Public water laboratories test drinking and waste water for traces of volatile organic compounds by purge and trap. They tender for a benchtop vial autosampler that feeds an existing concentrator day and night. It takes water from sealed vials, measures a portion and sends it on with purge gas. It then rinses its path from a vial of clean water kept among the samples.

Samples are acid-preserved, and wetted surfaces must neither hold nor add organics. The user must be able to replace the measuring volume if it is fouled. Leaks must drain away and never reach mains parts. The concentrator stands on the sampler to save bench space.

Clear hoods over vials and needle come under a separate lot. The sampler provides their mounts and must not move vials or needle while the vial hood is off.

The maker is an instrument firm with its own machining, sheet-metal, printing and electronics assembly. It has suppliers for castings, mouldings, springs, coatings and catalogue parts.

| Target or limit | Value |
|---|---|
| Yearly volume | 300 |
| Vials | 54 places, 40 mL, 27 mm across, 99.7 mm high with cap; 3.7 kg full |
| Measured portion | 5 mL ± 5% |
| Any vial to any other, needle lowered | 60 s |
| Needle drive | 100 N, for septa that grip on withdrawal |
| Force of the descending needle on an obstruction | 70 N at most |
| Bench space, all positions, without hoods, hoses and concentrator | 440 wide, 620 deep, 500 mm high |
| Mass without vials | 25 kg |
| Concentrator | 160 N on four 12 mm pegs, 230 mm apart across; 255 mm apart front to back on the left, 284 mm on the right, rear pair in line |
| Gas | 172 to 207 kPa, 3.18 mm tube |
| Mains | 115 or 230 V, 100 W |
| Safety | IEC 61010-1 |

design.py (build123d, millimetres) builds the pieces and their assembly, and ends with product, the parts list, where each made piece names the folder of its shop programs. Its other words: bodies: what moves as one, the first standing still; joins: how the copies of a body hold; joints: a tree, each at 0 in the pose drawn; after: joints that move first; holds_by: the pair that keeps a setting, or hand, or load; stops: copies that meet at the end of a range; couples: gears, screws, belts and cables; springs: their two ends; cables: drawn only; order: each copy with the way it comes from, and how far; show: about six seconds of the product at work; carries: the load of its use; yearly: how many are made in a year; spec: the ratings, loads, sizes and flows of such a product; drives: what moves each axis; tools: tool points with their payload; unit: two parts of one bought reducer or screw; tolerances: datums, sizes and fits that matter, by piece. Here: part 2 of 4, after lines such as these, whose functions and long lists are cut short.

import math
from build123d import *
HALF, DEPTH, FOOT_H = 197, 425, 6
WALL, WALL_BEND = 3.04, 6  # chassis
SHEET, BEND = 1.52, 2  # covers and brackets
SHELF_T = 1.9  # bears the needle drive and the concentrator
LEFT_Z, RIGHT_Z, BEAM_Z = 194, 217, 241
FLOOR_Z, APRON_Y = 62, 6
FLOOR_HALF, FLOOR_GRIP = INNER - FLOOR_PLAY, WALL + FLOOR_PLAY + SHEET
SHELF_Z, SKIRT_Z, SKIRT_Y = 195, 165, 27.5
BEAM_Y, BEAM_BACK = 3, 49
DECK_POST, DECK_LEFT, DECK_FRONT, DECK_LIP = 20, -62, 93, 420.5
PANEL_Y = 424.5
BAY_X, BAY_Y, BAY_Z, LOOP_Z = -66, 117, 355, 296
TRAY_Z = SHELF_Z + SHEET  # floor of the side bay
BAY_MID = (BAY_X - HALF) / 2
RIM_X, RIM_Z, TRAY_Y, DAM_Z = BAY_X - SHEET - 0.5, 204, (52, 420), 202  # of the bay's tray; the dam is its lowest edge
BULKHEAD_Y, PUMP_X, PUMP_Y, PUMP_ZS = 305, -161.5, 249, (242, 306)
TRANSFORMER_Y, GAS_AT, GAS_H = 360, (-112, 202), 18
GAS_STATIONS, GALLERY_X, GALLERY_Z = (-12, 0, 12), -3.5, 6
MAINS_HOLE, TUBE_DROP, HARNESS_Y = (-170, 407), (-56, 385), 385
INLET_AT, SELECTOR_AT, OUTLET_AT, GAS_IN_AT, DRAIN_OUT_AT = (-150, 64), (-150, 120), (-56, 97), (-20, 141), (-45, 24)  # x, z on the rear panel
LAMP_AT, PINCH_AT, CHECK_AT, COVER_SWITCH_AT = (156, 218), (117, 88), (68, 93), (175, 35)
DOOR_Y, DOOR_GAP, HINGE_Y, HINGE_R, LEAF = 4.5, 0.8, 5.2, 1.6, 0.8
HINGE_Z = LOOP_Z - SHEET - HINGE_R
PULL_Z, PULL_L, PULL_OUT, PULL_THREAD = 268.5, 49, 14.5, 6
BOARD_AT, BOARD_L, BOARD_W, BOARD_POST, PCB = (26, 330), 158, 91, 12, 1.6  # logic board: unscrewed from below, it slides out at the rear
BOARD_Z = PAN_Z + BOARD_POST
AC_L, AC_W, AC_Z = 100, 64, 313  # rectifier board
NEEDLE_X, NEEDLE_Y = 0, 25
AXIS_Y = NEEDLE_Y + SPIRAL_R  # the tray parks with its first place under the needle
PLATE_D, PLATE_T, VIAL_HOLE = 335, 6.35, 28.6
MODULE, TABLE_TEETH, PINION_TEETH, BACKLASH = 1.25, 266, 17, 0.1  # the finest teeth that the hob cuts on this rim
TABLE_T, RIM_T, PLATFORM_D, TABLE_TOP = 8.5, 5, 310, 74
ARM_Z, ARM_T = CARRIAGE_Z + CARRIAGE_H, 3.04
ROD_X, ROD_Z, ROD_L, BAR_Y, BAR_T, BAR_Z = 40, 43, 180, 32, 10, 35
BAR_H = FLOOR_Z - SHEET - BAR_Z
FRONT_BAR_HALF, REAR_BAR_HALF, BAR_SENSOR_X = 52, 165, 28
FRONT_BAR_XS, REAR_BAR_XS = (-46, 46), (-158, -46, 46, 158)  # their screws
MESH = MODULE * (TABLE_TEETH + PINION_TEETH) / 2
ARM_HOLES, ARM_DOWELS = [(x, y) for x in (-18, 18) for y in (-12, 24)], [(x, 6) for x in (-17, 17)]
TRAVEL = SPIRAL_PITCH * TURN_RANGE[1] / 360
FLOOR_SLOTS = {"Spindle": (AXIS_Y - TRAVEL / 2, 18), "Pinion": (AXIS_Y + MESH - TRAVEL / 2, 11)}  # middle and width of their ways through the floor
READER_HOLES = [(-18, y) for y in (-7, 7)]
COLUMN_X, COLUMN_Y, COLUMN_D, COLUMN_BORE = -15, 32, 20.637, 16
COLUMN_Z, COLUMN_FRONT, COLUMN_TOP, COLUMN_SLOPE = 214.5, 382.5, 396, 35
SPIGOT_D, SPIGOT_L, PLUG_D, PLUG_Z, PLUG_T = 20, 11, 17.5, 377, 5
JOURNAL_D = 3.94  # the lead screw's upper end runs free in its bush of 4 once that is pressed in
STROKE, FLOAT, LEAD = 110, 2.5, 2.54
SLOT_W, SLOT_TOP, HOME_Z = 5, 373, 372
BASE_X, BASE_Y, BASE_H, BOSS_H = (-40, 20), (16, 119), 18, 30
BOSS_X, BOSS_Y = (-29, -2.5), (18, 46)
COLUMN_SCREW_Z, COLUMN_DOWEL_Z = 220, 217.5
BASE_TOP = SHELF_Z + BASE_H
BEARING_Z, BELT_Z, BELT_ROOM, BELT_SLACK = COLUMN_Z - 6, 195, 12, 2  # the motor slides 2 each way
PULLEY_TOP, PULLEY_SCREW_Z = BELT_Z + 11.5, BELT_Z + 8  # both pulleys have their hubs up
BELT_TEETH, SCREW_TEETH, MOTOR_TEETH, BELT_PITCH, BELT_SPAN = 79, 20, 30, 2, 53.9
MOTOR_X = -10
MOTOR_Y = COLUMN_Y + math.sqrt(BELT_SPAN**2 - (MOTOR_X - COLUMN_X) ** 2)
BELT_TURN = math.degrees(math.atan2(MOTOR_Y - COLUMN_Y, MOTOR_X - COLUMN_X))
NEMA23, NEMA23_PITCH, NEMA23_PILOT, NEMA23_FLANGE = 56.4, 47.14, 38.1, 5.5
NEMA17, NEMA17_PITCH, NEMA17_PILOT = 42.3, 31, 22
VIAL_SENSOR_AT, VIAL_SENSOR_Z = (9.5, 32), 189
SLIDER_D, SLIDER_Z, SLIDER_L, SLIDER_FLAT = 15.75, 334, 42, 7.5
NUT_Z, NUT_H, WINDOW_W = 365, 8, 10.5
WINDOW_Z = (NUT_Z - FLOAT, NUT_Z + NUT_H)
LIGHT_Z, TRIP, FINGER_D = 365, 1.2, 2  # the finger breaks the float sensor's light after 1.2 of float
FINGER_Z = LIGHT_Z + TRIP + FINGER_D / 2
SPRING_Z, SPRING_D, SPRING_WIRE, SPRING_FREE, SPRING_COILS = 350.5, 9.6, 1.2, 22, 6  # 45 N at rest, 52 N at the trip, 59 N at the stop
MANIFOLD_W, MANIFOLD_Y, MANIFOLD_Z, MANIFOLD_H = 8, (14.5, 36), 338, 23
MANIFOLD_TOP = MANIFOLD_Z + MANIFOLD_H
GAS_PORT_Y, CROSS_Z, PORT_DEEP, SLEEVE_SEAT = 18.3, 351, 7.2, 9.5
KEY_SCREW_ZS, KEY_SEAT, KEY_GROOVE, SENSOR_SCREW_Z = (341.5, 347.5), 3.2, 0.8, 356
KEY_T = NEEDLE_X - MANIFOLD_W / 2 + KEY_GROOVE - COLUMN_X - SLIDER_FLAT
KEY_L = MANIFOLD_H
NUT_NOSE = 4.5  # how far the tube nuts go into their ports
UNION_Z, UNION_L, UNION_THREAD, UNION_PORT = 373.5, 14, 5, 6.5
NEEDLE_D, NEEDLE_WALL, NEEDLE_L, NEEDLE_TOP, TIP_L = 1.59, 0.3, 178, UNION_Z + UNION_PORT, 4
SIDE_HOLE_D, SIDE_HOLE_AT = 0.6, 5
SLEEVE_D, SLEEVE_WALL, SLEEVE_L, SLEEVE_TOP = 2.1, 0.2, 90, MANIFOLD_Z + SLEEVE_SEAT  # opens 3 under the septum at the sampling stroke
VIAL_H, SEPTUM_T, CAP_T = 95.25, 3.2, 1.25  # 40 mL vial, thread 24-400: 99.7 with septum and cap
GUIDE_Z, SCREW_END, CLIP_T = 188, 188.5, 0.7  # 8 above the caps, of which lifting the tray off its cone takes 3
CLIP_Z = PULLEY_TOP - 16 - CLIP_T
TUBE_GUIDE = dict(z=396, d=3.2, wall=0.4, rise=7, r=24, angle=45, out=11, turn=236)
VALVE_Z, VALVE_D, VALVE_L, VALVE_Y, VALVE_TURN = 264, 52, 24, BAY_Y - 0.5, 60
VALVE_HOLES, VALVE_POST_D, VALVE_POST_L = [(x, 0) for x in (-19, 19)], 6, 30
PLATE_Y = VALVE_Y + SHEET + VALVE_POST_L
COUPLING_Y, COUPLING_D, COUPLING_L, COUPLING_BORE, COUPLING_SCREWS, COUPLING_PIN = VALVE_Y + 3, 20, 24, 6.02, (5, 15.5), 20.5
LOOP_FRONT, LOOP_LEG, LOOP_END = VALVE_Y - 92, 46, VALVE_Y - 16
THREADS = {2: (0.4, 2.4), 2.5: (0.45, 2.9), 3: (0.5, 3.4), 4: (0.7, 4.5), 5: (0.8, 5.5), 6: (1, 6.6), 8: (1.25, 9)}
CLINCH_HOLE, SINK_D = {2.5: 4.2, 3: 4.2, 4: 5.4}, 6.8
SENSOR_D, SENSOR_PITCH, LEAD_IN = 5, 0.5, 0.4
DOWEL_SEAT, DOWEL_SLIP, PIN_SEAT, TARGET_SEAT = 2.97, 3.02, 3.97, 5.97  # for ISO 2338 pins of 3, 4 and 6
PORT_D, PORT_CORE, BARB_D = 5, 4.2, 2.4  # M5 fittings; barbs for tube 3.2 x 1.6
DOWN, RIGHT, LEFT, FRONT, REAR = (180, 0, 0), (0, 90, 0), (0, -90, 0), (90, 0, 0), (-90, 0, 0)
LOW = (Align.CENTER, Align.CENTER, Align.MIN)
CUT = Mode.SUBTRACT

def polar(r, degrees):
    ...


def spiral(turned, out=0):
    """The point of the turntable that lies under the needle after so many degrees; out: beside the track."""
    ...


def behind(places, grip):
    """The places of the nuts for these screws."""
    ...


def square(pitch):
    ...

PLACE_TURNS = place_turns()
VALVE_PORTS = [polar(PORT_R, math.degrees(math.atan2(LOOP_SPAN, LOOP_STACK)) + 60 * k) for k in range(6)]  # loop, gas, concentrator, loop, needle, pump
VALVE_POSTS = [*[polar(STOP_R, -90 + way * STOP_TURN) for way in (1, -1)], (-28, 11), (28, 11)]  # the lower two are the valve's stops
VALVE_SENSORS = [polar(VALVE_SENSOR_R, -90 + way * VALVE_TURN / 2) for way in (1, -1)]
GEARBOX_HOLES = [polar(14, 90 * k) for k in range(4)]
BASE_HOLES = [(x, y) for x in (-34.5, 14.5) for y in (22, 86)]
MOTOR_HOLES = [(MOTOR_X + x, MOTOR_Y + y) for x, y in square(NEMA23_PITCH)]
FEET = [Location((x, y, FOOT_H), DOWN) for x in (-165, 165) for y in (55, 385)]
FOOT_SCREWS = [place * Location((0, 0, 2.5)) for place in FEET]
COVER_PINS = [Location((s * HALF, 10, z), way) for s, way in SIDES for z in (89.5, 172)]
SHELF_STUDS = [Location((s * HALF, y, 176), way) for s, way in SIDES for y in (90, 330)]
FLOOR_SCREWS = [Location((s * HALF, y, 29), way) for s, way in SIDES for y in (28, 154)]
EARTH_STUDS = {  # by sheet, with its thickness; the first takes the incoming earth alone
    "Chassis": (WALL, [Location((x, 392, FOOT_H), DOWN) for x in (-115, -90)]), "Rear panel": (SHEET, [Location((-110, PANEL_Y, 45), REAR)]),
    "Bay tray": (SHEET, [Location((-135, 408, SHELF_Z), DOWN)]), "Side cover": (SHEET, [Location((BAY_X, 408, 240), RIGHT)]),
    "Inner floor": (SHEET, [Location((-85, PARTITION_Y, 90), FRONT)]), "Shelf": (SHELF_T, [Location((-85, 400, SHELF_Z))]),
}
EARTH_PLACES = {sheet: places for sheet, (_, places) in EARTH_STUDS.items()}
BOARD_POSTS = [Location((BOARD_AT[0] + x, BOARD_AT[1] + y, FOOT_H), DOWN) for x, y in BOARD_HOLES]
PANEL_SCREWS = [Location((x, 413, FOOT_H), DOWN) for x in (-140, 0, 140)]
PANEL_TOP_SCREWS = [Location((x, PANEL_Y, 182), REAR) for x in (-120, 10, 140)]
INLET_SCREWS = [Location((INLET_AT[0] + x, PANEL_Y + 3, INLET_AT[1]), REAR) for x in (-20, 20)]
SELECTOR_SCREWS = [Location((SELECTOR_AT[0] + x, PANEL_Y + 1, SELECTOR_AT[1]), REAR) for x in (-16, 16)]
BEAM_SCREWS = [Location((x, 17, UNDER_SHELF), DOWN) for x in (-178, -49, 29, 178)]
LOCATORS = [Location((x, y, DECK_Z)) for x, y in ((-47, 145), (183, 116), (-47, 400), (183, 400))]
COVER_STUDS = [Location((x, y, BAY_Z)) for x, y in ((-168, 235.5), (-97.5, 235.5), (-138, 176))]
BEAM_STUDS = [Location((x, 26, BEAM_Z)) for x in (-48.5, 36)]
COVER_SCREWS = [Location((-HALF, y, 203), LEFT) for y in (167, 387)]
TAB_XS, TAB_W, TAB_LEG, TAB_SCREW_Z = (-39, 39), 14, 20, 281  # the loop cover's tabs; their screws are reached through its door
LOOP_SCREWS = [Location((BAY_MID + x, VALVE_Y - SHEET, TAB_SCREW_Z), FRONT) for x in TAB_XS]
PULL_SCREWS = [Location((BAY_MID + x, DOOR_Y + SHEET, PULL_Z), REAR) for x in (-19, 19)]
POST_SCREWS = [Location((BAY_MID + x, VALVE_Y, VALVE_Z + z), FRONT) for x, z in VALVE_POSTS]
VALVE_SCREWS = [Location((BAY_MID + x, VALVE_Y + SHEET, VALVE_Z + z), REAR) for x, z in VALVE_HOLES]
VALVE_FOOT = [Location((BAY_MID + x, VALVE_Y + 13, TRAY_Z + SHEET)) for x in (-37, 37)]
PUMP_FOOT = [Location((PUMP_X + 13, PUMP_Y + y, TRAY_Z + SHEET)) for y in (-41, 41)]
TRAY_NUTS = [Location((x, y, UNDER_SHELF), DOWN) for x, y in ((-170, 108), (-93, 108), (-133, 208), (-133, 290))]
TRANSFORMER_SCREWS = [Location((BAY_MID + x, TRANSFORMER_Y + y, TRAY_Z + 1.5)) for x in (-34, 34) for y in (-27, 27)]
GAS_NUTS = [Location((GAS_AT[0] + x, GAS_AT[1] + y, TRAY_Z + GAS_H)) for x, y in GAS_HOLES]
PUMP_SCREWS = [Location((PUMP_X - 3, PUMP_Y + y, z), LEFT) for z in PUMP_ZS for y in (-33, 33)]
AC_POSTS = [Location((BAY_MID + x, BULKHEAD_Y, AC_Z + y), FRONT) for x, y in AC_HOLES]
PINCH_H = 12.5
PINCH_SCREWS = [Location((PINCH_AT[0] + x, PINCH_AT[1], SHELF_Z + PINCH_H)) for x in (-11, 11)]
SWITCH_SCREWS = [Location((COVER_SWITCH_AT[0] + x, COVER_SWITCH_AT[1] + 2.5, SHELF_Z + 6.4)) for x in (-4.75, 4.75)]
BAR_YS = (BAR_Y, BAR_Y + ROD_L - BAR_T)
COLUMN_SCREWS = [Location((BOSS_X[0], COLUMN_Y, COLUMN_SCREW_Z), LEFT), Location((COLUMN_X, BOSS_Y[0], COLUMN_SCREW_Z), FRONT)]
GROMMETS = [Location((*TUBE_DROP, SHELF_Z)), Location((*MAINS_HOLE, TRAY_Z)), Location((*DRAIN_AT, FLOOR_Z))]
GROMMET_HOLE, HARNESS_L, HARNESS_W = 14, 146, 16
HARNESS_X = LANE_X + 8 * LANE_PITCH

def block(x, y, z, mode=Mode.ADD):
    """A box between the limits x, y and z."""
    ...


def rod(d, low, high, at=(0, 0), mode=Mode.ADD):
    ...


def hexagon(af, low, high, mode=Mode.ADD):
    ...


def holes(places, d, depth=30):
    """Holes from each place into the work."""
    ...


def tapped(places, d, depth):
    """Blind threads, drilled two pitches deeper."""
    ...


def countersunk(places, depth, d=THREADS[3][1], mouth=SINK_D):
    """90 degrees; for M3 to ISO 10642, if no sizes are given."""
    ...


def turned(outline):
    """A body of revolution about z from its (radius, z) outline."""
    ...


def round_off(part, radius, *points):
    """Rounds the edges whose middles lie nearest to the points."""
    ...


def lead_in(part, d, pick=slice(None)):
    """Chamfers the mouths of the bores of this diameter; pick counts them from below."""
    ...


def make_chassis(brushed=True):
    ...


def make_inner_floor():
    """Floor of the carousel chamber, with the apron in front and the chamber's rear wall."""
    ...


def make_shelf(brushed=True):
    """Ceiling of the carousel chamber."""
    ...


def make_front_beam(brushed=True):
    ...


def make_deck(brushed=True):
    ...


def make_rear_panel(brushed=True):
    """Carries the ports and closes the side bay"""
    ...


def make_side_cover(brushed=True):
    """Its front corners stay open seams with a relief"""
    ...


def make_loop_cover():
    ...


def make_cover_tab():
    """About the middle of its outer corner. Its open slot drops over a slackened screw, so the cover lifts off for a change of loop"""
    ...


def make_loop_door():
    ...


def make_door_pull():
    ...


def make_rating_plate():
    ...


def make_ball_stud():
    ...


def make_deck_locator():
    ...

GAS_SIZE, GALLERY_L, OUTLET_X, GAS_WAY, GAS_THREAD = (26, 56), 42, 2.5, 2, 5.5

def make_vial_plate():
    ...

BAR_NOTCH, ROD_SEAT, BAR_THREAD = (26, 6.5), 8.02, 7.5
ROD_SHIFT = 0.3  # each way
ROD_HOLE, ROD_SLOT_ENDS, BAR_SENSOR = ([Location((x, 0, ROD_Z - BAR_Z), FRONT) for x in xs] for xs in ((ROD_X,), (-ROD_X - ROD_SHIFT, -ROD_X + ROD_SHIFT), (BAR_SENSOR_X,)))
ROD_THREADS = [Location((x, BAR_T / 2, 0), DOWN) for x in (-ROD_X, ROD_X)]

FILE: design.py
FRONT_BAR_THREADS, REAR_BAR_THREADS = ([Location((x, BAR_T / 2, BAR_H)) for x in xs] for xs in (FRONT_BAR_XS, REAR_BAR_XS))


def rod_slot():
    """The left rod's seat: the rod takes its distance from the carriage before its screw locks it"""
    with BuildSketch(Plane.XZ) as slot:
        with Locations((-ROD_X, ROD_Z - BAR_Z)):
            SlotCenterToCenter(2 * ROD_SHIFT, ROD_SEAT)
    return slot.sketch


def rod_bar(half, threads):
    with BuildPart() as bar:
        block((-half, half), (0, BAR_T), (0, BAR_H))
        holes(ROD_HOLE, ROD_SEAT)
        extrude(rod_slot(), amount=BAR_T, dir=(0, 1, 0), mode=CUT)
        lead_in(bar, ROD_SEAT)
        holes(ROD_THREADS, 4, ROD_Z - BAR_Z)
        tapped(threads, 3, BAR_THREAD)
    return bar.part


def make_front_bar():
    return rod_bar(FRONT_BAR_HALF, FRONT_BAR_THREADS)


def make_rear_bar():
    """Takes the full tray's weight out to the floor's skirts"""
    with BuildPart() as bar:
        add(rod_bar(REAR_BAR_HALF, REAR_BAR_THREADS))
        block((-BAR_NOTCH[0], BAR_NOTCH[0]), (0, BAR_T), (BAR_H - BAR_NOTCH[1], BAR_H), CUT)  # the motor arm passes
        round_off(bar, 3.5, *[(s * BAR_NOTCH[0], BAR_T / 2, BAR_H - BAR_NOTCH[1]) for s in (-1, 1)])
        holes(BAR_SENSOR, SENSOR_D)
    return bar.part


ARM_W, ARM_BORE = 47, NEMA17_PILOT + 0.02


def make_motor_arm():
    """Holds the bearings down and carries the carousel motor. Two dowels and the bored seat of the motor fix the mesh"""
    with BuildPart() as arm:
        with BuildSketch():
            with Locations((0, (MESH + 2) / 2)):
                RectangleRounded(ARM_W, MESH + 42, 4)
            Circle(8, mode=CUT)
            with Locations((0, MESH)):
                Circle(ARM_BORE / 2, mode=CUT)
                with GridLocations(NEMA17_PITCH, NEMA17_PITCH, 2, 2):
                    Circle(THREADS[3][1] / 2, mode=CUT)
            with Locations(*ARM_HOLES):
                Circle(THREADS[3][1] / 2, mode=CUT)
            with Locations(*ARM_DOWELS):
                Circle(DOWEL_SLIP / 2, mode=CUT)
        extrude(amount=ARM_T)
    return arm.part


# ---------------------------------------------------------------- needle drive

BELT_WAY, GUIDE_THREAD, GUIDE_TAP, BASE_THREAD, SLEEVE_WAY = 22, 13.5, 15, 8.5, 3
BEARING_SEAT, BEARING_DEEP, BASE_BORE = 16, SHELF_Z + BOSS_H - BEARING_Z, 13  # 625 bearing
SPIGOT_DEEP, MOTOR_BORE = BEARING_DEEP - 5, NEMA23_PILOT + 0.2  # NEMA 23
MOTOR_SLOT, NUT_WAY, NUT_WAY_L, NUT_WAY_DEEP = 4.8, 7.2, 14, 9  # the motor's M4 nuts slide in channels that keep them from turning
BOSS_HOLES = [Location((0, 0, -SHELF_Z)) * place for place in COLUMN_SCREWS]
SLEEVE_MOUTH, SLEEVE_FUNNEL = Location((NEEDLE_X, NEEDLE_Y, BASE_H)), 4.4
BOSS_DOWEL = Location((BOSS_X[1], COLUMN_Y, COLUMN_DOWEL_Z - SHELF_Z), RIGHT)
KEY_WAY, KEY_WAY_D = Location((BASE_X[0], COLUMN_Y, PULLEY_SCREW_Z - SHELF_Z), LEFT), 4  # to the set screw of the lead screw's pulley


def boss_outline():
    with BuildSketch() as outline:
        with Locations((sum(BOSS_X) / 2, sum(BOSS_Y) / 2)):
            RectangleRounded(BOSS_X[1] - BOSS_X[0], BOSS_Y[1] - BOSS_Y[0], 5)
    return outline.sketch


def belt_way():
    with BuildSketch() as outline:
        SlotCenterPoint(((COLUMN_X + MOTOR_X) / 2, (COLUMN_Y + MOTOR_Y) / 2), (COLUMN_X, COLUMN_Y), BELT_WAY)
    return outline.sketch


def belt_slots(places, width, length=None):
    """Slots along y, for the motor's travel."""
    with BuildSketch() as slots:
        with Locations(*places):
            SlotOverall(length or width + 2 * BELT_SLACK, width, rotation=90)
    return slots.sketch


def make_needle_base():
    """In the housing's x and y, standing on z = 0."""
    column, needle, motor = (COLUMN_X, COLUMN_Y), (NEEDLE_X, NEEDLE_Y), (MOTOR_X, MOTOR_Y)
    with BuildPart() as base:
        block(BASE_X, BASE_Y, (0, BASE_H))
        extrude(boss_outline(), amount=BOSS_H)
        holes([(*column, BOSS_H)], SPIGOT_D, SPIGOT_DEEP)
        lead_in(base, SPIGOT_D, -1)
        holes([(*column, BOSS_H)], BEARING_SEAT, BEARING_DEEP)
        holes([(*column, BOSS_H)], BASE_BORE)
        extrude(belt_slots([motor], MOTOR_BORE) + belt_slots(MOTOR_HOLES, MOTOR_SLOT), amount=BASE_H, mode=CUT)
        extrude(belt_slots(MOTOR_HOLES, NUT_WAY, NUT_WAY_L), amount=NUT_WAY_DEEP, mode=CUT)
        extrude(belt_way(), amount=BELT_ROOM, mode=CUT)
        countersunk([SLEEVE_MOUTH], BASE_H, SLEEVE_WAY, SLEEVE_FUNNEL)
        tapped([Location((*needle, 0), DOWN)], 6, GUIDE_TAP)
        holes([(*VIAL_SENSOR_AT, BASE_H)], SENSOR_D)
        tapped([Location((x, y, 0), DOWN) for x, y in BASE_HOLES], 4, BASE_THREAD)
        holes(BOSS_HOLES, 4, 6)
        holes([BOSS_DOWEL], DOWEL_SEAT, 6)
        holes([KEY_WAY], KEY_WAY_D, COLUMN_X - BASE_X[0])
    return base.part


COLUMN_L = COLUMN_TOP - COLUMN_Z
SLOT_ENDS = (MANIFOLD_Z - STROKE - 0.2 - COLUMN_Z, SLOT_TOP - COLUMN_Z)
HOME_HOLE = Location((0, COLUMN_D / 2, HOME_Z - COLUMN_Z), REAR)
SPIGOT = [(SPIGOT_D / 2 - 0.41, 0), (SPIGOT_D / 2 - 0.01, 0.4), (SPIGOT_D / 2 - 0.01, SPIGOT_L), (COLUMN_D / 2, SPIGOT_L)]
PLUG_SEAT = [(PLUG_D / 2, COLUMN_L), (PLUG_D / 2, PLUG_Z - COLUMN_Z), (COLUMN_BORE / 2, PLUG_Z - COLUMN_Z)]
DIMPLES = [Location((0, 0, COLUMN_SCREW_Z - COLUMN_Z)) * Location((0, 0, 0), way) * Location((0, 0, SPIGOT_D / 2)) for way in (LEFT, FRONT)]  # for the cone points of its two screws
DIMPLE_HOLE, DIMPLE_D, NOTCH_W = 1.5, 3.4, 3.05
SLANT = Plane((0, -COLUMN_D / 2, COLUMN_FRONT - COLUMN_Z), x_dir=(1, 0, 0), z_dir=(0, *polar(1, 90 + COLUMN_SLOPE)))


def column_slot():
    with BuildSketch(Plane.YZ) as slot:
        with Locations((0, sum(SLOT_ENDS) / 2)):
            SlotOverall(SLOT_ENDS[1] - SLOT_ENDS[0], SLOT_W, rotation=90)
    return slot.sketch


def column_notch():
    """In line with the slot: it takes the base's dowel, and so puts the needle over its guide"""
    with BuildSketch(Plane.YZ) as notch:
        SlotCenterToCenter(2 * (COLUMN_DOWEL_Z - COLUMN_Z) + 1, NOTCH_W, rotation=90)
    return notch.sketch


def make_column():
    with BuildPart() as column:
        turned([(COLUMN_BORE / 2, 0), *SPIGOT, (COLUMN_D / 2, COLUMN_L), *PLUG_SEAT])
        split(bisect_by=SLANT, keep=Keep.BOTTOM)
        extrude(column_slot() + column_notch(), amount=COLUMN_D, mode=CUT)
        countersunk(DIMPLES, 3, DIMPLE_HOLE, DIMPLE_D)
        holes([HOME_HOLE], SENSOR_D, 5)
    return column.part


PLUG_OUTLINE = [(3, 0), (PLUG_D / 2 - 0.28, 0), (PLUG_D / 2 + 0.02, 0.5), (PLUG_D / 2 + 0.02, PLUG_T), (3, PLUG_T)]


def make_column_plug():
    with BuildPart() as plug:
        turned(PLUG_OUTLINE)
        lead_in(plug, 2 * PLUG_OUTLINE[0][0], -1)
    return plug.part


SLIDER_BORE, SPRING_BORE = 6.8, 10
SLIDER_THREADS = [Location((SLIDER_FLAT, 0, z - SLIDER_Z), RIGHT) for z in KEY_SCREW_ZS]


def slider_window():
    with BuildSketch(Plane.YZ) as window:
        with Locations((0, sum(WINDOW_Z) / 2 - SLIDER_Z)):
            RectangleRounded(WINDOW_W, WINDOW_Z[1] - WINDOW_Z[0], 1.7)
    return window.sketch


def make_needle_slider():
    """Runs greased in the column. The lead nut lies on its spring; at the end of the float it presses on the window's sill"""
    with BuildPart() as slider:
        rod(SLIDER_D, 0, SLIDER_L)
        chamfer(slider.edges().filter_by(GeomType.CIRCLE), 0.5)
        holes([(0, 0, SLIDER_L)], SLIDER_BORE, SLIDER_L)
        holes([(0, 0, SLIDER_L)], SPRING_BORE, SLIDER_Z + SLIDER_L - SPRING_Z)
        block((SLIDER_FLAT, SLIDER_D), (-SLIDER_D, SLIDER_D), (0, SLIDER_L), CUT)
        extrude(slider_window(), amount=SLIDER_D, both=True, mode=CUT)
        holes(SLIDER_THREADS, 2.5, SLIDER_FLAT)
    return slider.part


def make_float_spring():
    return ring(SPRING_D, SPRING_D - 2 * SPRING_WIRE, NUT_Z - SPRING_Z)


KEY_BORE, KEY_BORES = 2.7, [(z - MANIFOLD_Z, 0, KEY_T) for z in KEY_SCREW_ZS]


def make_slot_key():
    """Keeps the manifold from swinging. It lies along x, its foot at x = 0."""
    with BuildPart() as key:
        with BuildSketch():
            with Locations((KEY_L / 2, 0)):
                SlotOverall(KEY_L, SLOT_W - 0.08)
        extrude(amount=KEY_T)
        holes(KEY_BORES, KEY_BORE)
    return key.part


# Ports of the manifold, about the needle's axis and its own underside
NEEDLE_PORTS = [Location((0, 0, MANIFOLD_H)), Location((0, 0, 0), DOWN)]
GAS_PORT = Location((0, GAS_PORT_Y - NEEDLE_Y, MANIFOLD_H))
CROSS_HOLE = Location((0, MANIFOLD_Y[0] - NEEDLE_Y, CROSS_Z - MANIFOLD_Z), FRONT)
KEY_HOLES = [Location((MANIFOLD_W / 2, COLUMN_Y - NEEDLE_Y, z - MANIFOLD_Z), RIGHT) for z in KEY_SCREW_ZS]
SENSOR_HOLE = Location((0, MANIFOLD_Y[1] - NEEDLE_Y, SENSOR_SCREW_Z - MANIFOLD_Z), REAR)
PORT_THREAD, NEEDLE_WAY, SLEEVE_GAS_WAY, CROSS_WAY, PLUG_THREAD, HEAD_SEAT, SENSOR_THREAD = 6, 1.9, 1.5, 2.05, 3.5, 4.8, 4.5
PORT_CONES, SLEEVE_PILOT = [place * Location((0, 0, -PORT_DEEP)) for place in NEEDLE_PORTS], SLEEVE_D + 0.05


def make_needle_manifold():
    with BuildPart() as manifold:
        block((-MANIFOLD_W / 2, MANIFOLD_W / 2), [y - NEEDLE_Y for y in MANIFOLD_Y], (0, MANIFOLD_H))
        holes(NEEDLE_PORTS + [GAS_PORT], PORT_D, PORT_THREAD)
        holes(NEEDLE_PORTS + [GAS_PORT], PORT_CORE, PORT_DEEP)
        countersunk(PORT_CONES, MANIFOLD_H, NEEDLE_WAY, PORT_CORE)
        holes(NEEDLE_PORTS[1:], SLEEVE_PILOT, SLEEVE_SEAT)  # the sleeve butts on its floor
        holes([GAS_PORT], SLEEVE_GAS_WAY, MANIFOLD_TOP - CROSS_Z)
        holes([CROSS_HOLE], CROSS_WAY, NEEDLE_Y - MANIFOLD_Y[0])
        holes([CROSS_HOLE], 2.5, PLUG_THREAD)
        with Locations((-MANIFOLD_W / 2, COLUMN_Y - NEEDLE_Y, 0)):
            Box(2 * KEY_GROOVE, SLOT_W, MANIFOLD_H, align=LOW, mode=CUT)  # holds it square on the key
        holes(KEY_HOLES, KEY_BORE)
        holes(KEY_HOLES, HEAD_SEAT, KEY_SEAT)
        tapped([SENSOR_HOLE], 2, SENSOR_THREAD)
    return manifold.part


def make_needle():
    """1/16 in tube with two side holes."""
    with BuildPart() as needle:
        add(ring(NEEDLE_D, NEEDLE_D - 2 * NEEDLE_WALL, NEEDLE_L - TIP_L))
        holes([Location((NEEDLE_D, 0, SIDE_HOLE_AT), RIGHT)], SIDE_HOLE_D, 2 * NEEDLE_D)
    return needle.part


TIP_OUTLINE = [(0, -TIP_L), (0.15, -TIP_L), (NEEDLE_D / 2, -1), (NEEDLE_D / 2, 0), (0.48, 0), (0.48, 1.5), (0, 1.5)]


def make_needle_tip():
    with BuildPart() as tip:
        turned(TIP_OUTLINE)
    return tip.part


SLEEVE_BORE = SLEEVE_D - 2 * SLEEVE_WALL
SLEEVE_BEVEL = [(SLEEVE_BORE / 2 + 0.05, 0), (SLEEVE_D / 2, 1)]


def make_gas_sleeve():
    """Bevelled, so that it follows the needle through the septum."""
    with BuildPart() as sleeve:
        turned([(SLEEVE_BORE / 2, 0), *SLEEVE_BEVEL, (SLEEVE_D / 2, SLEEVE_L), (SLEEVE_BORE / 2, SLEEVE_L)])
    return sleeve.part


GUIDE_L = SHELF_Z - GUIDE_Z
GUIDE_SHANK = [(5, 0), (2.3, 0), (2.3, 2), (3, 2), (3, GUIDE_THREAD - 0.7), (2.3, GUIDE_THREAD)]
GUIDE_BORE = 2.9  # clears the sleeve when the loaded slider tilts in its play
GUIDE_FOOT = [(8.5, -GUIDE_L), (9, 0.5 - GUIDE_L), (9, 1.7 - GUIDE_L), (5, 3.5 - GUIDE_L)]  # wider than the cap's opening of 14


def make_needle_guide():
    """Steers the needle, and holds the vial down by its cap as it withdraws"""
    with BuildPart() as guide:
        turned([(GUIDE_BORE / 2, -GUIDE_L), *GUIDE_FOOT, *GUIDE_SHANK, (GUIDE_BORE / 2, GUIDE_THREAD)])
        lead_in(guide, GUIDE_BORE, -1)
    return guide.part


def tube_guide_path():
    rise, r, angle, out = (TUBE_GUIDE[size] for size in ("rise", "r", "angle", "out"))
    with BuildLine(Plane.XZ) as path:
        straight = Line((0, 0), (0, rise))
        arc = JernArc(straight @ 1, straight % 1, r, -angle)
        Line(arc @ 1, arc @ 1 + (arc % 1) * out)
    return path.wire()


def make_tube_guide():
    with BuildPart() as guide:
        with BuildSketch():
            Circle(TUBE_GUIDE["d"] / 2)
            Circle(TUBE_GUIDE["d"] / 2 - TUBE_GUIDE["wall"], mode=CUT)
        sweep(path=tube_guide_path())
    return guide.part


# ---------------------------------------------------------------- standard parts


def ring(outer, inner, length):
    with BuildPart() as part:
        rod(outer, 0, length)
        if inner:
            holes([(0, 0, length)], inner, length)
    return part.part


def make_pan_screw(d, length):
    """ISO 7045"""
    head, high = {2: (4, 1.6), 2.5: (5, 2.1), 3: (5.6, 2.4), 4: (8, 3.1)}[d]
    with BuildPart() as screw:
        turned([(0, -length), (0.38 * d, -length), (d / 2, 0.12 * d - length), (d / 2, 0), (head / 2, 0), (head / 2, 0.45 * high), (0.43 * head, 0.78 * high), (0.29 * head, high), (0, high)])
        with Locations((0, 0, high)), PolarLocations(0, 2, angular_range=180):
            Box(0.5 * head, 0.12 * head, high, mode=CUT)
    return screw.part


def socket_screw(d, length, head, key):
    with BuildPart() as screw:
        turned([(0, -length), (0.38 * d, -length), (d / 2, 0.12 * d - length), *head, (0, head[-1][1])])
        hexagon(key, head[-1][1] - 0.4 * d, head[-1][1], CUT)
    return screw.part


def make_cap_screw(d, length):
    """ISO 4762"""
    head, key = {2: (3.8, 1.5), 2.5: (4.5, 2), 3: (5.5, 2.5), 4: (7, 3)}[d]
    return socket_screw(d, length, [(d / 2, 0), (head / 2, 0), (head / 2, 0.9 * d), (head / 2 - 0.1 * d, d)], key)


def make_button_screw(length):
    """ISO 7380 M3"""
    return socket_screw(3, length, [(1.5, 0), (2.85, 0), (2.85, 0.25), (2.3, 1.05), (1.3, 1.65)], 2)


def make_flat_screw(length):
    """ISO 10642 M3"""
    return socket_screw(3, length, [(1.5, -1.86), (3.36, 0)], 2)


def make_set_screw(d, length):
    """ISO 4026"""
    return socket_screw(d, length, [(d / 2, 0)], d / 2)


def make_cone_screw():
    """ISO 4027 M4 x 5"""
    with BuildPart() as screw:
        turned([(0, -5), (0.5, -5), (2, -3.5), (2, 0), (0, 0)])
        hexagon(2, -1.5, 0, CUT)
    return screw.part


def make_nut(d, af, high):
    with BuildPart() as nut:
        hexagon(af, 0, high)
        holes([(0, 0, high)], d)
    return nut.part


def make_lock_nut(d):
    """ISO 7040"""
    af, high, top = {6: (10, 5.2, 7), 8: (13, 6.8, 9.2)}[d]
    with BuildPart() as nut:
        hexagon(af, 0, high)
        turned([(0, high), (0.47 * af, high), (0.4 * af, top), (0, top)])
        holes([(0, 0, top)], d)
    return nut.part


def make_e_clip():
    """DIN 6799 4"""
    with BuildPart() as clip:
        add(ring(9, 4, CLIP_T))
        block((0, 5), (-1.7, 1.7), (0, CLIP_T), CUT)
    return clip.part


def make_clinch_nut(d):
    body, high = (7.9, 2) if d == 4 else (6.3, 1.5)
    with BuildPart() as nut:
        turned([(d / 2, -0.9), (CLINCH_HOLE[d] / 2, -0.9), (CLINCH_HOLE[d] / 2, 0), (body / 2, 0), (body / 2, high), (d / 2, high)])
    return nut.part


def make_blind_standoff():
    with BuildPart() as standoff:
        rod(CLINCH_HOLE[3] + 0.06, 0, 10)
        holes([(0, 0, 10)], 3, 5)
    return standoff.part


def make_threaded_rod(d, length):
    with BuildPart() as stud:
        rod(d, -length, 0)
    return stud.part


def make_bumper():
    with BuildPart() as bumper:
        turned([(0, -3), (4.2, -3), (5, 0), (0, 0)])
    return bumper.part


def make_foot():
    with BuildPart() as foot:
        turned([(1.7, 0), (10, 0), (9, FOOT_H - 1), (8, FOOT_H), (3.6, FOOT_H), (3.6, 2.5), (1.7, 2.5)])
    return foot.part


def make_grommet(t, collar=1.5):
    r = GROMMET_HOLE / 2
    with BuildPart() as grommet:
        turned([(5, collar), (r + 1, collar), (r + 1.5, 0), (r, 0), (r, -t), (r + 1.5, -t), (r + 1, -t - 1.5), (5, -t - 1.5)])
    return grommet.part


def make_edge_strip(length, width, t, curb):
    """Lines a slot in a sheet, and keeps a spill out of it."""
    with BuildPart() as strip:
        for more, low, high in ((3, -t - 1, -t), (0, -t, 0), (3, 0, curb)):
            with BuildSketch(Plane.XY.offset(low)):
                SlotOverall(length + more, width + more)
                SlotOverall(length - 3, width - 3, mode=CUT)
            extrude(amount=high - low)
    return strip.part


def make_floor_strip(width):
    return make_edge_strip(TRAVEL + 2 + width, width, SHEET, 2)


def make_rim_strip():
    """Guards the cables and tubes that cross the rim of the bay's tray."""
    with BuildPart() as strip:
        block((-SHEET - 1, 1), (0, 75), (-4.5, 1))
        block((0.02 - SHEET, -0.02), (0, 75), (-4.5, 0), CUT)
    return strip.part


def hinge_leaf(fixed):
    """Piano hinge of 120, its pin along z: the fixed leaf points to +y, the other to +x."""
    with BuildPart() as leaf:
        for k in range(0 if fixed else 1, 9, 2):
            low, high = -60 + k * 120 / 9 + 0.1, -60 + (k + 1) * 120 / 9 - 0.1
            rod(2 * HINGE_R, low, high)
            if fixed:
                block((-HINGE_R, LEAF - HINGE_R), (0, 3), (low, high))
            else:
                block((0, 3), (DOOR_Y + SHEET - HINGE_Y, HINGE_R + 0.02), (low, high))
        if fixed:
            block((-HINGE_R, LEAF - HINGE_R), (2.2, 12.5), (-60, 60))
            rod(1.5, -59, 59)
        else:
            block((2.2, 12.5), (DOOR_Y + SHEET - HINGE_Y, HINGE_R + 0.02), (-60, 60))
            rod(1.6, -60, 60, mode=CUT)
    return leaf.part

# ---------------------------------------------------------------- bought units


def motor_shaft(d, low, high, flat):
    """With a flat toward +x."""
    with BuildPart() as shaft:
        rod(d, low, high)
        block((d / 2 - 0.5, d), (-d, d), (high - flat, high), CUT)
    return shaft.part


def stepper_body(low, high):
    with BuildSketch(Plane.XY.offset(low)) as section:
        Rectangle(NEMA17, NEMA17)
        chamfer(section.vertices(), 4.5)
    extrude(section.sketch, amount=high - low)


def make_carousel_motor():
    with BuildPart() as motor:
        stepper_body(-34, 0)
        rod(NEMA17_PILOT, 0, 2)
        block((NEMA17 / 2, NEMA17 / 2 + 5), (-7, 7), (-32, -25))  # socket
        holes([(0, 0, 2)], 5.1, 30)
        holes([(x, y, 0) for x, y in square(NEMA17_PITCH)], 3, 4.5)
    return motor.part


def make_needle_motor_flange():
    with BuildPart() as flange:
        with BuildSketch(Plane.XY.offset(-NEMA23_FLANGE)):
            RectangleRounded(NEMA23, NEMA23, 2)
        extrude(amount=NEMA23_FLANGE)
        with BuildSketch(Plane.XY.offset(-NEMA23_FLANGE)):
            RegularPolygon(NEMA23 / 2 - 0.2, 8, major_radius=False, rotation=22.5)
        extrude(amount=-5)
        rod(NEMA23_PILOT, 0, 1.6)
        holes([(0, 0, 1.6)], 6.45)
        holes([(x, y, 0) for x, y in square(NEMA23_PITCH)], 5.1, NEMA23_FLANGE)
    return flange.part


def make_needle_motor():
    with BuildPart() as motor:
        for less, low, high in ((0.2, -41, -27), (0.6, -27, -26.4), (0.2, -26.4, -NEMA23_FLANGE - 5)):
            with BuildSketch(Plane.XY.offset(low)):
                RegularPolygon(NEMA23 / 2 - less, 8, major_radius=False, rotation=22.5)
            extrude(amount=high - low)
        holes([Location((0, 0, -41), DOWN)], 52, 0.3)
        holes([(0, 0, 0)], 6.45, 36)
        block((-34, -27), (-13, 13), (-40, -29))  # socket
        block((-34, -30), (-10.5, 10.5), (-38.5, -30.5), CUT)
    return motor.part


def make_motor_plug():
    with BuildPart() as plug:
        block((-41, -30), (-10.52, 10.52), (-38.5, -30.5))
        with Locations((-38.5, 0, -38.5)), GridLocations(0, 2.54, 1, 8):
            Box(5, 1.2, 3, mode=CUT)
    return plug.part


def make_valve_motor():
    with BuildPart() as motor:
        rod(36, -30, 0)
        rod(NEMA17_PILOT, 0, 2)
        stepper_body(-64, -30)
        holes([(0, 0, 2)], 6.1, 16)
        holes([(x, y, 0) for x, y in GEARBOX_HOLES], 3, 6)
    return motor.part


def make_pulley(teeth, flange, bore, flanges=2, phase=0):
    """GT2; the hub stands on z = 0, the belt's middle at 11.5, the set screw along +x."""
    r = teeth * BELT_PITCH / (2 * math.pi) - 0.254
    with BuildPart() as pulley:
        rod(16, 0, 7)
        for z in (7, 15)[:flanges]:
            rod(flange, z, z + 1)
        with BuildSketch(Plane.XY.offset(8)):
            Circle(r)
            with PolarLocations(r, teeth, phase):
                Polygon((0.3, 0.8), (-0.75, 0.5), (-0.75, -0.5), (0.3, -0.8), align=None, mode=CUT)
        extrude(amount=7)
        holes([(0, 0, 16)], bore)
        holes([Location((8, 0, 3.5), RIGHT)], 3, 8)
    return pulley.part


BELT_RADII = [teeth * BELT_PITCH / (2 * math.pi) for teeth in (SCREW_TEETH, MOTOR_TEETH)]
BELT_LEAN = math.asin((BELT_RADII[0] - BELT_RADII[1]) / BELT_SPAN)
BELT_RUN = BELT_SPAN * math.cos(BELT_LEAN)
SCREW_PHASE = BELT_TURN + 90 - math.degrees(BELT_LEAN - BELT_PITCH / 2 / BELT_RADII[0])
MOTOR_PHASE = BELT_TURN + 90 - math.degrees(BELT_LEAN + (BELT_PITCH / 2 - BELT_RUN) / BELT_RADII[1])


def belt_point(s, out):
    """s along the belt, clockwise from the screw's pulley, and so far outside its cords."""
    for x, r, start, wrap in ((BELT_SPAN, BELT_RADII[1], math.pi / 2 - BELT_LEAN, math.pi - 2 * BELT_LEAN), (0, BELT_RADII[0], BELT_LEAN - math.pi / 2, 2 * math.pi)):
        s -= BELT_RUN
        if s < r * wrap:
            a, straight = start - max(s, 0) / r, min(s, 0)
            return x + (r + out) * math.cos(a) + straight * math.sin(a), (r + out) * math.sin(a) - straight * math.cos(a)
        s -= r * wrap


def make_belt():
    tooth = [(-0.62, -0.27), (-0.35, -0.9), (0.35, -0.9), (0.62, -0.27)]
    with BuildPart() as belt:
        with BuildSketch():
            Polygon(*[belt_point(k * BELT_PITCH, 0.45) for k in range(BELT_TEETH)][::-1], align=None)
            Polygon(*[belt_point((k + 0.5) * BELT_PITCH + u, out) for k in range(BELT_TEETH) for u, out in tooth][::-1], align=None, mode=CUT)
        extrude(amount=3, both=True)
    return belt.part


def make_lead_screw():
    """Its z is the height above the bench. Its ends and its nut come machined to this drawing; the thread is drawn plain"""
    groove = [(2.5, CLIP_Z), (2, CLIP_Z), (2, CLIP_Z + CLIP_T + 0.05), (2.5, CLIP_Z + CLIP_T + 0.05)]
    with BuildPart() as screw:
        turned([(0, SCREW_END), (2.5, SCREW_END), *groove, (2.5, BEARING_Z + 5), (3.175, BEARING_Z + 5), (3.175, PLUG_Z - 0.5), (JOURNAL_D / 2, PLUG_Z - 0.5), (JOURNAL_D / 2, PLUG_Z + 4), (0, PLUG_Z + 4)])
        block((2, 3), (-3, 3), (PULLEY_SCREW_Z - 3, PULLEY_SCREW_Z + 3), CUT)
    return screw.part


def make_lead_nut():
    with BuildPart() as nut:
        with BuildSketch(Plane.YZ):
            with Locations((0, NUT_H / 2)):
                RectangleRounded(WINDOW_W - 0.1, NUT_H, 1.8)
        extrude(amount=8, both=True)
        rod(14.8, 0, NUT_H, mode=Mode.INTERSECT)
        holes([(0, 0, NUT_H)], 6.4)
        holes([Location((8, 0, FINGER_Z - NUT_Z), RIGHT)], FINGER_D, 4.4)
    return nut.part


def make_barrel_sensor(length):
    """M5 x 0.5; it looks toward -z."""
    with BuildPart() as sensor:
        rod(5, 0, length)
        rod(3.5, length, length + 2)
    return sensor.part


def make_slot_sensor():
    """About the finger's line and the manifold's top."""
    back, jaws = MANIFOLD_Y[1] - COLUMN_Y, [LIGHT_Z - MANIFOLD_TOP + z for z in (-2.5, 2.5)]
    with BuildPart() as sensor:
        block((-3.5, 3.9), (-4.2, back + 2), jaws)
        block((-3.5, 1.4), (-1.6, 1.6), jaws, CUT)
        block((-3.5, 3.9), (back, back + 2), (-8, jaws[0]))
        holes([Location((0, back + 2, SENSOR_SCREW_Z - MANIFOLD_TOP), REAR)], 2.2, 2)
    return sensor.part


def make_encoder_ring():
    with BuildPart() as part:
        turned([(4, 0), (10, 0), (10, 6), (6.2, 6), (6.2, 10), (4, 10)])
    return part.part


def make_encoder_reader():
    with BuildPart() as reader:
        block((-23, -10.6), (-11, 11), (-8, 0))
        holes([(x, y, 0) for x, y in READER_HOLES], THREADS[3][1])
    return reader.part


def fitting(bore, *steps):
    """Steps along z as (low, high, diameter); a negative diameter is a hexagon's width."""
    with BuildPart() as part:
        for low, high, d in steps:
            rod(d, low, high) if d > 0 else hexagon(-d, low, high)
        rod(bore, steps[0][0], steps[-1][1], mode=CUT)
    return part.part


def make_barb():
    return fitting(1.6, (-4, 0, 5), (0, 3.5, -7), (3.5, 5, 4), (5, 7, BARB_D))


def make_union():
    with BuildPart() as union:
        add(fitting(1, (0, UNION_L, -8)))
        ports = [Location((0, 0, 0), DOWN), Location((0, 0, UNION_L))]
        holes(ports, PORT_D, UNION_THREAD)
        countersunk([port * Location((0, 0, -UNION_THREAD)) for port in ports], UNION_PORT - UNION_THREAD, 1.6, PORT_CORE)
    return union.part


def make_ferrule(tube, port):
    """As swaged in the cone of a port of this depth; the nut bears on z = 0."""
    shoulder, nose = NUT_NOSE - port + 2 - PORT_CORE / 2, tube / 2 + 0.15
    with BuildPart() as ferrule:
        turned([(tube / 2, 0), (2, 0), (2, shoulder), (nose, shoulder - 2 + nose), (tube / 2, shoulder - 2 + nose)])
    return ferrule.part


def make_spring_nut():
    with BuildPart() as nut:
        add(fitting(1.65, (-NUT_NOSE, 1, 5), (1, 14.5, -8)))
        holes([(0, 0, 14.5)], TUBE_GUIDE["d"], 6)
    return nut.part


def make_port_nut(tube):
    """With the ferrule that seals on the floor of a valve port."""
    return fitting(tube, (-6.25, -4.5, 4.6), (-4.5, 1, 6), (1, 5, -8))


def make_o_ring():
    with BuildPart() as part:
        Torus(2, 0.5)
    return part.part


def make_valve_body():
    """Its mounting face on z = 0, the ports toward +z."""
    ports = [(x, y, VALVE_L) for x, y in VALVE_PORTS]
    with BuildPart() as body:
        rod(VALVE_D, 0, VALVE_L)
        chamfer(body.edges().group_by(Axis.Z)[-1], 1)
        rod(12, -1.4, 0)
        holes([Location((0, 0, -1.4), DOWN)], 6.1, 12)
        holes([Location((x, y, 0), DOWN) for x, y in VALVE_HOLES], 3, 7.5)
        holes(ports, 6, 5)
        holes(ports, 4.8, 6.25)
        holes(ports, 3.2, LOOP_END - VALVE_Y + VALVE_L)
    return body.part


def make_pump():
    """The head toward +z, the gearmotor behind its flange."""
    with BuildPart() as pump:
        with BuildSketch():
            SlotOverall(76, 14, rotation=90)
        extrude(amount=3)
        rod(54, 0, 25)
        fillet(pump.edges().group_by(Axis.Z)[-1], 3)
        rod(37, -26, 0)
        rod(33, -60, -26)
        with Locations(*[Location((x, -20, 14), FRONT) for x in (-12, 12)]):
            Cylinder(BARB_D / 2, 14, align=LOW)
        holes([(0, y, 3) for y in (-33, 33)], THREADS[3][1], 3)
    return pump.part


def make_gas_valve():
    with BuildPart() as valve:
        block((-11, 11), (-5, 5), (0, 6))
        block((-6, 6), (-5, 5), (6, 22))
        holes([(x, 0, 6) for x in (-8.5, 8.5)], 2.2)
        holes([Location((x, 0, 0), DOWN) for x in (GALLERY_X, OUTLET_X)], 1.6, 3)
    return valve.part


def make_pinch_valve():
    with BuildPart() as valve:
        block((-16, 16), (-8, 8), (0, PINCH_H))
        fillet(valve.edges().filter_by(Axis.Z), 2)
        holes([(x, 0, PINCH_H) for x in (-11, 11)], THREADS[3][1])
    return valve.part


def make_tee():
    """Its bores are left out"""
    with BuildPart() as tee:
        Box(5, 7, 5)
        Cylinder(BARB_D / 2, 18, rotation=FRONT)
        Cylinder(BARB_D / 2, 9, rotation=RIGHT, align=LOW)
    return tee.part


def make_elbow():
    """Its bores are left out"""
    with BuildPart() as elbow:
        Box(7, 7, 9)
        fillet(elbow.edges(), 1.5)
        for way in (RIGHT, REAR):
            Cylinder(BARB_D / 2, 7, rotation=way, align=LOW)
    return elbow.part


def make_check_valve():
    return fitting(1.4, (-11, -6, BARB_D), (-6, -1, 7), (-1, 6, 9), (6, 11, BARB_D))


def make_transformer():
    with BuildPart() as transformer:
        block((-42, 42), (-33, 33), (0, 1.5))
        block((-42, 42), (-19, 19), (1.5, 71.5))
        with BuildSketch(Plane.XY.offset(15.5)):
            RectangleRounded(55, 66, 10)
        extrude(amount=42)
        block((-24, 24), (19, 30), (57.5, 64))  # primary tags
        block((-24, 24), (-30, -19), (57.5, 64))  # secondary tags
        holes([(place.position.X - BAY_MID, place.position.Y - TRANSFORMER_Y, 1.5) for place in TRANSFORMER_SCREWS], THREADS[4][1])
    return transformer.part


INLET_TABS = [(-7, 15.5), (7, 15.5), (0, 11.5), *[(x, y) for y in (-10.5, -17.5) for x in (-4, 4)]]  # live, neutral, earth, into the switch, out of it


def make_mains_inlet():
    with BuildPart() as inlet:
        with BuildSketch():
            RectangleRounded(31, 51.5, 2)
            SlotOverall(50, 10)
            make_hull()
        extrude(amount=3)
        with BuildSketch():
            RectangleRounded(27.1, 47.1, 2.3)
        extrude(amount=-24)
        with Locations(*[(x, y, -28) for x, y in INLET_TABS]):
            Box(0.8, 4.8, 8)
        block((-12, 12), (5.5, 21.5), (-14, 3), CUT)  # C14 recess
        with Locations(*[(x, y, -8) for x, y in INLET_TABS[:3]]):
            Box(2, 4, 12)
        block((-11, 11), (-4, 3), (3, 4))  # fuse drawer
        block((-9.5, 9.5), (-20.5, -7.5), (3, 6))  # rocker
        countersunk([(x, 0, 3) for x in (-20, 20)], 3)
    return inlet.part


def make_selector():
    with BuildPart() as selector:
        with BuildSketch():
            RectangleRounded(39, 15, 2)
        extrude(amount=1)
        block((-10.5, 10.5), (-6, 6), (-14, 0))
        block((-8, 0), (-4, 4), (1, 3))
        holes([(x, 0, 1) for x in (-16, 16)], THREADS[3][1])
    return selector.part


def make_cover_switch():
    """The carousel cover's tab, or the needle hood's peg, pushes its plunger in."""
    with BuildPart() as switch:
        block((-10, 10), (-5, 5), (0, 6.4))
        block((10, 18.5), (-7, 15), (0, 12))
        with Locations(Location((15.5, -7, 7), FRONT)):
            Cylinder(2, 16, align=LOW)
        holes([(x, 2.5, 6.4) for x in (-4.75, 4.75)], 2.6)
    return switch.part


def make_lamp_bezel():
    with BuildPart() as bezel:
        turned([(0, -14), (4, -14), (4, 0), (4.8, 0), (4.3, 2), (2.5, 2), (2.5, -1), (0, -1)])
    return bezel.part


def make_lamp_lens():
    with BuildPart() as lens:
        rod(5, -1, 4.5)
        fillet(lens.edges().group_by(Axis.Z)[-1], 2.4)
    return lens.part


def make_cable_tie(bundle):
    with BuildPart() as tie:
        add(ring(bundle + 2, bundle, 2.5))
        block((-2.2, 2.2), (-bundle / 2 - 4, -bundle / 2 - 0.2), (-0.8, 3.3))
    return tie.part


def make_vial():
    """Wash and waste vial of 40 mL, 27 x 95.25"""
    with BuildPart() as vial:
        turned([(0, 0), (12.5, 0), (13.5, 1), (13.5, VIAL_H - 15), (11, VIAL_H - 11), (11, VIAL_H), (8.5, VIAL_H), (8.5, VIAL_H - 12), (12.3, VIAL_H - 16), (12.3, 1.5), (0, 1.5)])
    return vial.part


def make_vial_cap():
    """One with its septum, whose slit is drawn as an open hole"""
    skirt, septum = VIAL_H - 10, VIAL_H + SEPTUM_T
    with BuildPart() as cap:
        turned([(11, skirt), (13.4, skirt), (13.4, septum + 0.5), (12.6, septum + CAP_T), (7, septum + CAP_T), (7, septum), (1.2, septum), (1.2, VIAL_H), (11, VIAL_H)])
    return cap.part


# ---------------------------------------------------------------- assembly

TABLE = Location((0, AXIS_Y, 0))
COLUMN = Location((COLUMN_X, COLUMN_Y, 0))
NEEDLE = Location((NEEDLE_X, NEEDLE_Y, 0))
MANIFOLD = NEEDLE * Location((0, 0, MANIFOLD_Z))
PINION = Location((0, AXIS_Y + MESH, 0), (0, 0, 90 + 180 / PINION_TEETH))
SCREW = COLUMN * Location((0, 0, 0), (0, 0, 180))
SCREW_PULLEY = SCREW * Location((0, 0, PULLEY_TOP), DOWN)
MOTOR = Location((MOTOR_X, MOTOR_Y, BASE_TOP), DOWN)
ROTOR = Location((MOTOR_X, MOTOR_Y, BASE_TOP), (0, 0, MOTOR_PHASE)) * Location((0, 0, 0), DOWN)
MOTOR_PULLEY = ROTOR * Location((0, 0, BASE_TOP - PULLEY_TOP))
GUIDE = NEEDLE * Location((0, 0, TUBE_GUIDE["z"]), (0, 0, TUBE_GUIDE["turn"]))
VALVE = Location((BAY_MID, VALVE_Y, VALVE_Z), FRONT)
ACTUATOR = Location((BAY_MID, PLATE_Y + ARM_T, VALVE_Z), FRONT)
VALVE_ROTOR = Location((BAY_MID, COUPLING_Y, VALVE_Z), REAR)
GAS = Location((*GAS_AT, TRAY_Z))
HINGE = Location((BAY_MID, HINGE_Y, HINGE_Z), RIGHT)
LAMP = Location((LAMP_AT[0], BEAM_Y, LAMP_AT[1]), FRONT)
AC_BOARD = Location((BAY_MID, BULKHEAD_Y + 10, AC_Z), REAR)
GAS_IN = Location((GAS_IN_AT[0], PANEL_Y, GAS_IN_AT[1]), REAR)
OUTLET, DRAIN_OUT = (Location((x, PANEL_Y, z), REAR) for x, z in (OUTLET_AT, DRAIN_OUT_AT))
VIALS = [TABLE * Location(spiral(turn) + (0, 0, TABLE_TOP + PLATE_T)) for turn in PLACE_TURNS[-2:]]
HOME_SENSORS = [Location((BAR_SENSOR_X, BAR_YS[1], ROD_Z), REAR), Location((COLUMN_X, COLUMN_Y + COLUMN_BORE / 2 + 0.2, HOME_Z), REAR)]
VALVE_SENSOR_PLACES = [Location((BAY_MID + x, COUPLING_Y + COUPLING_PIN + 2.7, VALVE_Z + z), REAR) for x, z in VALVE_SENSORS]
SENSOR_NUTS = [Location((BAR_SENSOR_X, BAR_YS[1] + BAR_T, ROD_Z), REAR), Location((COLUMN_X, COLUMN_Y + COLUMN_D / 2, HOME_Z), REAR),
               *[Location((BAY_MID + x, PLATE_Y + ARM_T, VALVE_Z + z), REAR) for x, z in VALVE_SENSORS], Location((*VIAL_SENSOR_AT, BASE_TOP))]
EARTH_TAGS = [tag for t, places in EARTH_STUDS.values() for tag in behind(places, t)]  # the threads and the sheet under the tags are masked from the coat
MOTOR_SEATS = [Location((x, y, BASE_TOP + NEMA23_FLANGE)) for x, y in MOTOR_HOLES]
VALVE_MOUTHS = [VALVE * Location((x, y, VALVE_L)) for x, y in VALVE_PORTS]
TUBE_TIE, WIRE_TIE, TEE_AT = (-31, 8, 305), (-21, 18.5, 284), (-175, 160, TRAY_Z + 2.5)

# Clinch nuts by the sheet that they are pressed into
CLINCH_NUTS = {
    "Chassis": behind(FEET, WALL),
    "Inner floor": behind(FLOOR_SCREWS, FLOOR_GRIP),
    "Shelf": behind(PINCH_SCREWS, PINCH_H + SHELF_T) + behind(PANEL_TOP_SCREWS, SHEET + SHELF_T),
    "Front beam": behind(BEAM_SCREWS, SHELF_T + SHEET) + behind(BEAM_STUDS, SHEET),
    "Rear panel": behind(PANEL_SCREWS, WALL + SHEET) + behind(INLET_SCREWS, 3 + SHEET) + behind(SELECTOR_SCREWS, 1 + SHEET),
    "Side cover": behind(COVER_STUDS, SHEET),
    "Bay tray": behind(COVER_SCREWS, 2 * SHEET),
    "Valve bracket": behind(LOOP_SCREWS, 2 * SHEET),
    "Pump bracket": behind(PUMP_SCREWS, 3 + SHEET),
}
# Nuts on the bay tray's studs by what they hold
STUD_NUTS = {"valve bracket": VALVE_FOOT, "pump bracket": PUMP_FOOT, "tray": TRAY_NUTS, "gas manifold": GAS_NUTS}
# Pan head screws M3 by what they hold
SHORT_SCREWS = {
    "beam": BEAM_SCREWS, "rear panel": PANEL_TOP_SCREWS, "selector": SELECTOR_SCREWS, "side cover": COVER_SCREWS, "loop cover": LOOP_SCREWS, "pull": PULL_SCREWS,
    "valve": VALVE_SCREWS, "posts": POST_SCREWS, "logic board": behind(BOARD_POSTS, BOARD_Z + PCB - FOOT_H), "AC board": behind(AC_POSTS, 10 + PCB),
}
LONG_SCREWS = {
    "feet": FOOT_SCREWS, "rear panel": PANEL_SCREWS, "logic board": BOARD_POSTS, "pumps": PUMP_SCREWS,
    "gearbox": [ACTUATOR * Location((x, y, ARM_T)) for x, y in GEARBOX_HOLES], "actuator": [ACTUATOR * Location((x, y, 0), DOWN) for x, y in VALVE_POSTS],
}


def flat(groups):
    return [place for places in groups.values() for place in places]


if __name__ == "__main__":
    clinch_nut, short_screw, long_screw = make_clinch_nut(3), make_pan_screw(3, 6), make_pan_screw(3, 8)
    vial_plate, ball_stud, barb, pump = make_vial_plate(), make_ball_stud(), make_barb(), make_pump()
    assembly = Compound(children=[
        Location() * make_chassis(),  # Chassis-1
        Location() * make_inner_floor(),  # Inner floor-1
        Location() * make_shelf(),  # Shelf-1
        Location() * make_front_beam(),  # Front beam-1
        Location() * make_deck(),  # Deck-1
        Location() * make_rear_panel(),  # Rear panel-1
        Location() * make_side_cover(),  # Side cover-1
        Location() * make_loop_cover(),  # Loop cover-1
        *[Location((BAY_MID + x, VALVE_Y, LOOP_Z - SHEET)) * make_cover_tab() for x in TAB_XS],  # Cover tab
        Location() * make_loop_door(),  # Loop door-1
        Location((BAY_MID, DOOR_Y, PULL_Z)) * make_door_pull(),  # Door pull-1
        HINGE * hinge_leaf(True),  # Hinge fixed leaf-1
        HINGE * hinge_leaf(False),  # Hinge door leaf-1
        Location((BAY_MID, DOOR_Y + SHEET + 5, BEAM_Z), DOWN) * make_bumper(),  # Door bumper-1
        Location((-147, 40, FLOOR_Z)) * make_rating_plate(),  # Rating plate-1
        Location((-HALF, 400.5, 173), (0, -90, 90)) * make_rating_plate(),  # Rating plate-2
        *[place * ball_stud for place in COVER_STUDS + BEAM_STUDS],  # Ball stud
        *[place * make_deck_locator() for place in LOCATORS],  # Deck locator
        *[place * make_foot() for place in FEET],  # Foot
        *[place * make_blind_standoff() for place in behind(COVER_PINS, 0)],  # Cover pin
        *[place * make_pan_screw(3, 4) for place in behind(COVER_PINS, 10)],  # Cover pin screw
        *[place * ring(4, 0, 10) for place in behind(SHELF_STUDS + flat(EARTH_PLACES), 0)],  # Clinch stud
        *[place * make_nut(4, 7, 3.2) for place in behind(SHELF_STUDS, WALL + SHELF_T) + [tag * Location((0, 0, 1.7)) for tag in EARTH_TAGS]],  # Stud nut
        *[place * ring(8, 4.3, 0.8) for place in EARTH_TAGS],  # Earth tag
        *[place * Location((0, 0, 0.8)) * ring(7.6, 4.1, 0.9) for place in EARTH_TAGS],  # Lock washer
        *[place * make_nut(3, 5.5, BOARD_POST) for place in behind(BOARD_POSTS, WALL)],  # Board standoff
        *[place * ring(4.2, 3, 10) for place in behind(AC_POSTS, 0)],  # AC standoff
        *[place * Location((0, 0, -DECK_POST - SHEET)) * ring(7.1, 4, DECK_POST) for place in LOCATORS],  # Deck standoff
        *[place * clinch_nut for place in flat(CLINCH_NUTS)],  # Clinch nut
        *[place * make_clinch_nut(4) for place in behind(TRANSFORMER_SCREWS, 1.5 + SHEET + SHELF_T)],  # Transformer nut
        *[place * make_clinch_nut(2.5) for place in behind(SWITCH_SCREWS, 6.4 + SHELF_T)],  # Switch nut
        *[place * short_screw for place in flat(SHORT_SCREWS)],  # Short screw
        *[place * long_screw for place in flat(LONG_SCREWS)],  # Long screw
        *[place * make_flat_screw(8) for place in FLOOR_SCREWS],  # Floor screw
        *[place * make_flat_screw(8) for place in INLET_SCREWS],  # Inlet screw
        GROMMETS[0] * make_grommet(SHELF_T),  # Grommet-1
        GROMMETS[1] * make_grommet(SHEET + SHELF_T, 8),  # Mains grommet-1
        GROMMETS[2] * make_grommet(SHEET),  # Hose grommet-1
        OUTLET * fitting(12, (-9, 0, 20), (0, 4, -24), (4, 6, 19), (6, 21, -24), (21, 27, 20)),  # Outlet gland-1
        OUTLET * Location((0, 0, -SHEET), DOWN) * make_nut(20, 26, 6),  # Gland nut-1
        DRAIN_OUT * fitting(5, (-20, -8, 7), (-8, 0, 10), (0, 4, -14), (4, 16, 7)),  # Drain barb-1
        DRAIN_OUT * Location((0, 0, -SHEET), DOWN) * make_nut(10, 14, 3),  # Drain barb nut-1
        *[Location((RIM_X, y, RIM_Z)) * make_rim_strip() for y in (149, 225, 315)],  # Rim strip
        Location((HARNESS_X, HARNESS_Y, SHELF_Z)) * make_edge_strip(HARNESS_L, HARNESS_W, SHELF_T, 3.5),  # Edge strip-1
        Location((0, FLOOR_SLOTS["Spindle"][0], FLOOR_Z), (0, 0, 90)) * make_floor_strip(FLOOR_SLOTS["Spindle"][1]),  # Spindle slot strip-1
        Location((0, FLOOR_SLOTS["Pinion"][0], FLOOR_Z), (0, 0, 90)) * make_floor_strip(FLOOR_SLOTS["Pinion"][1]),  # Pinion slot strip-1
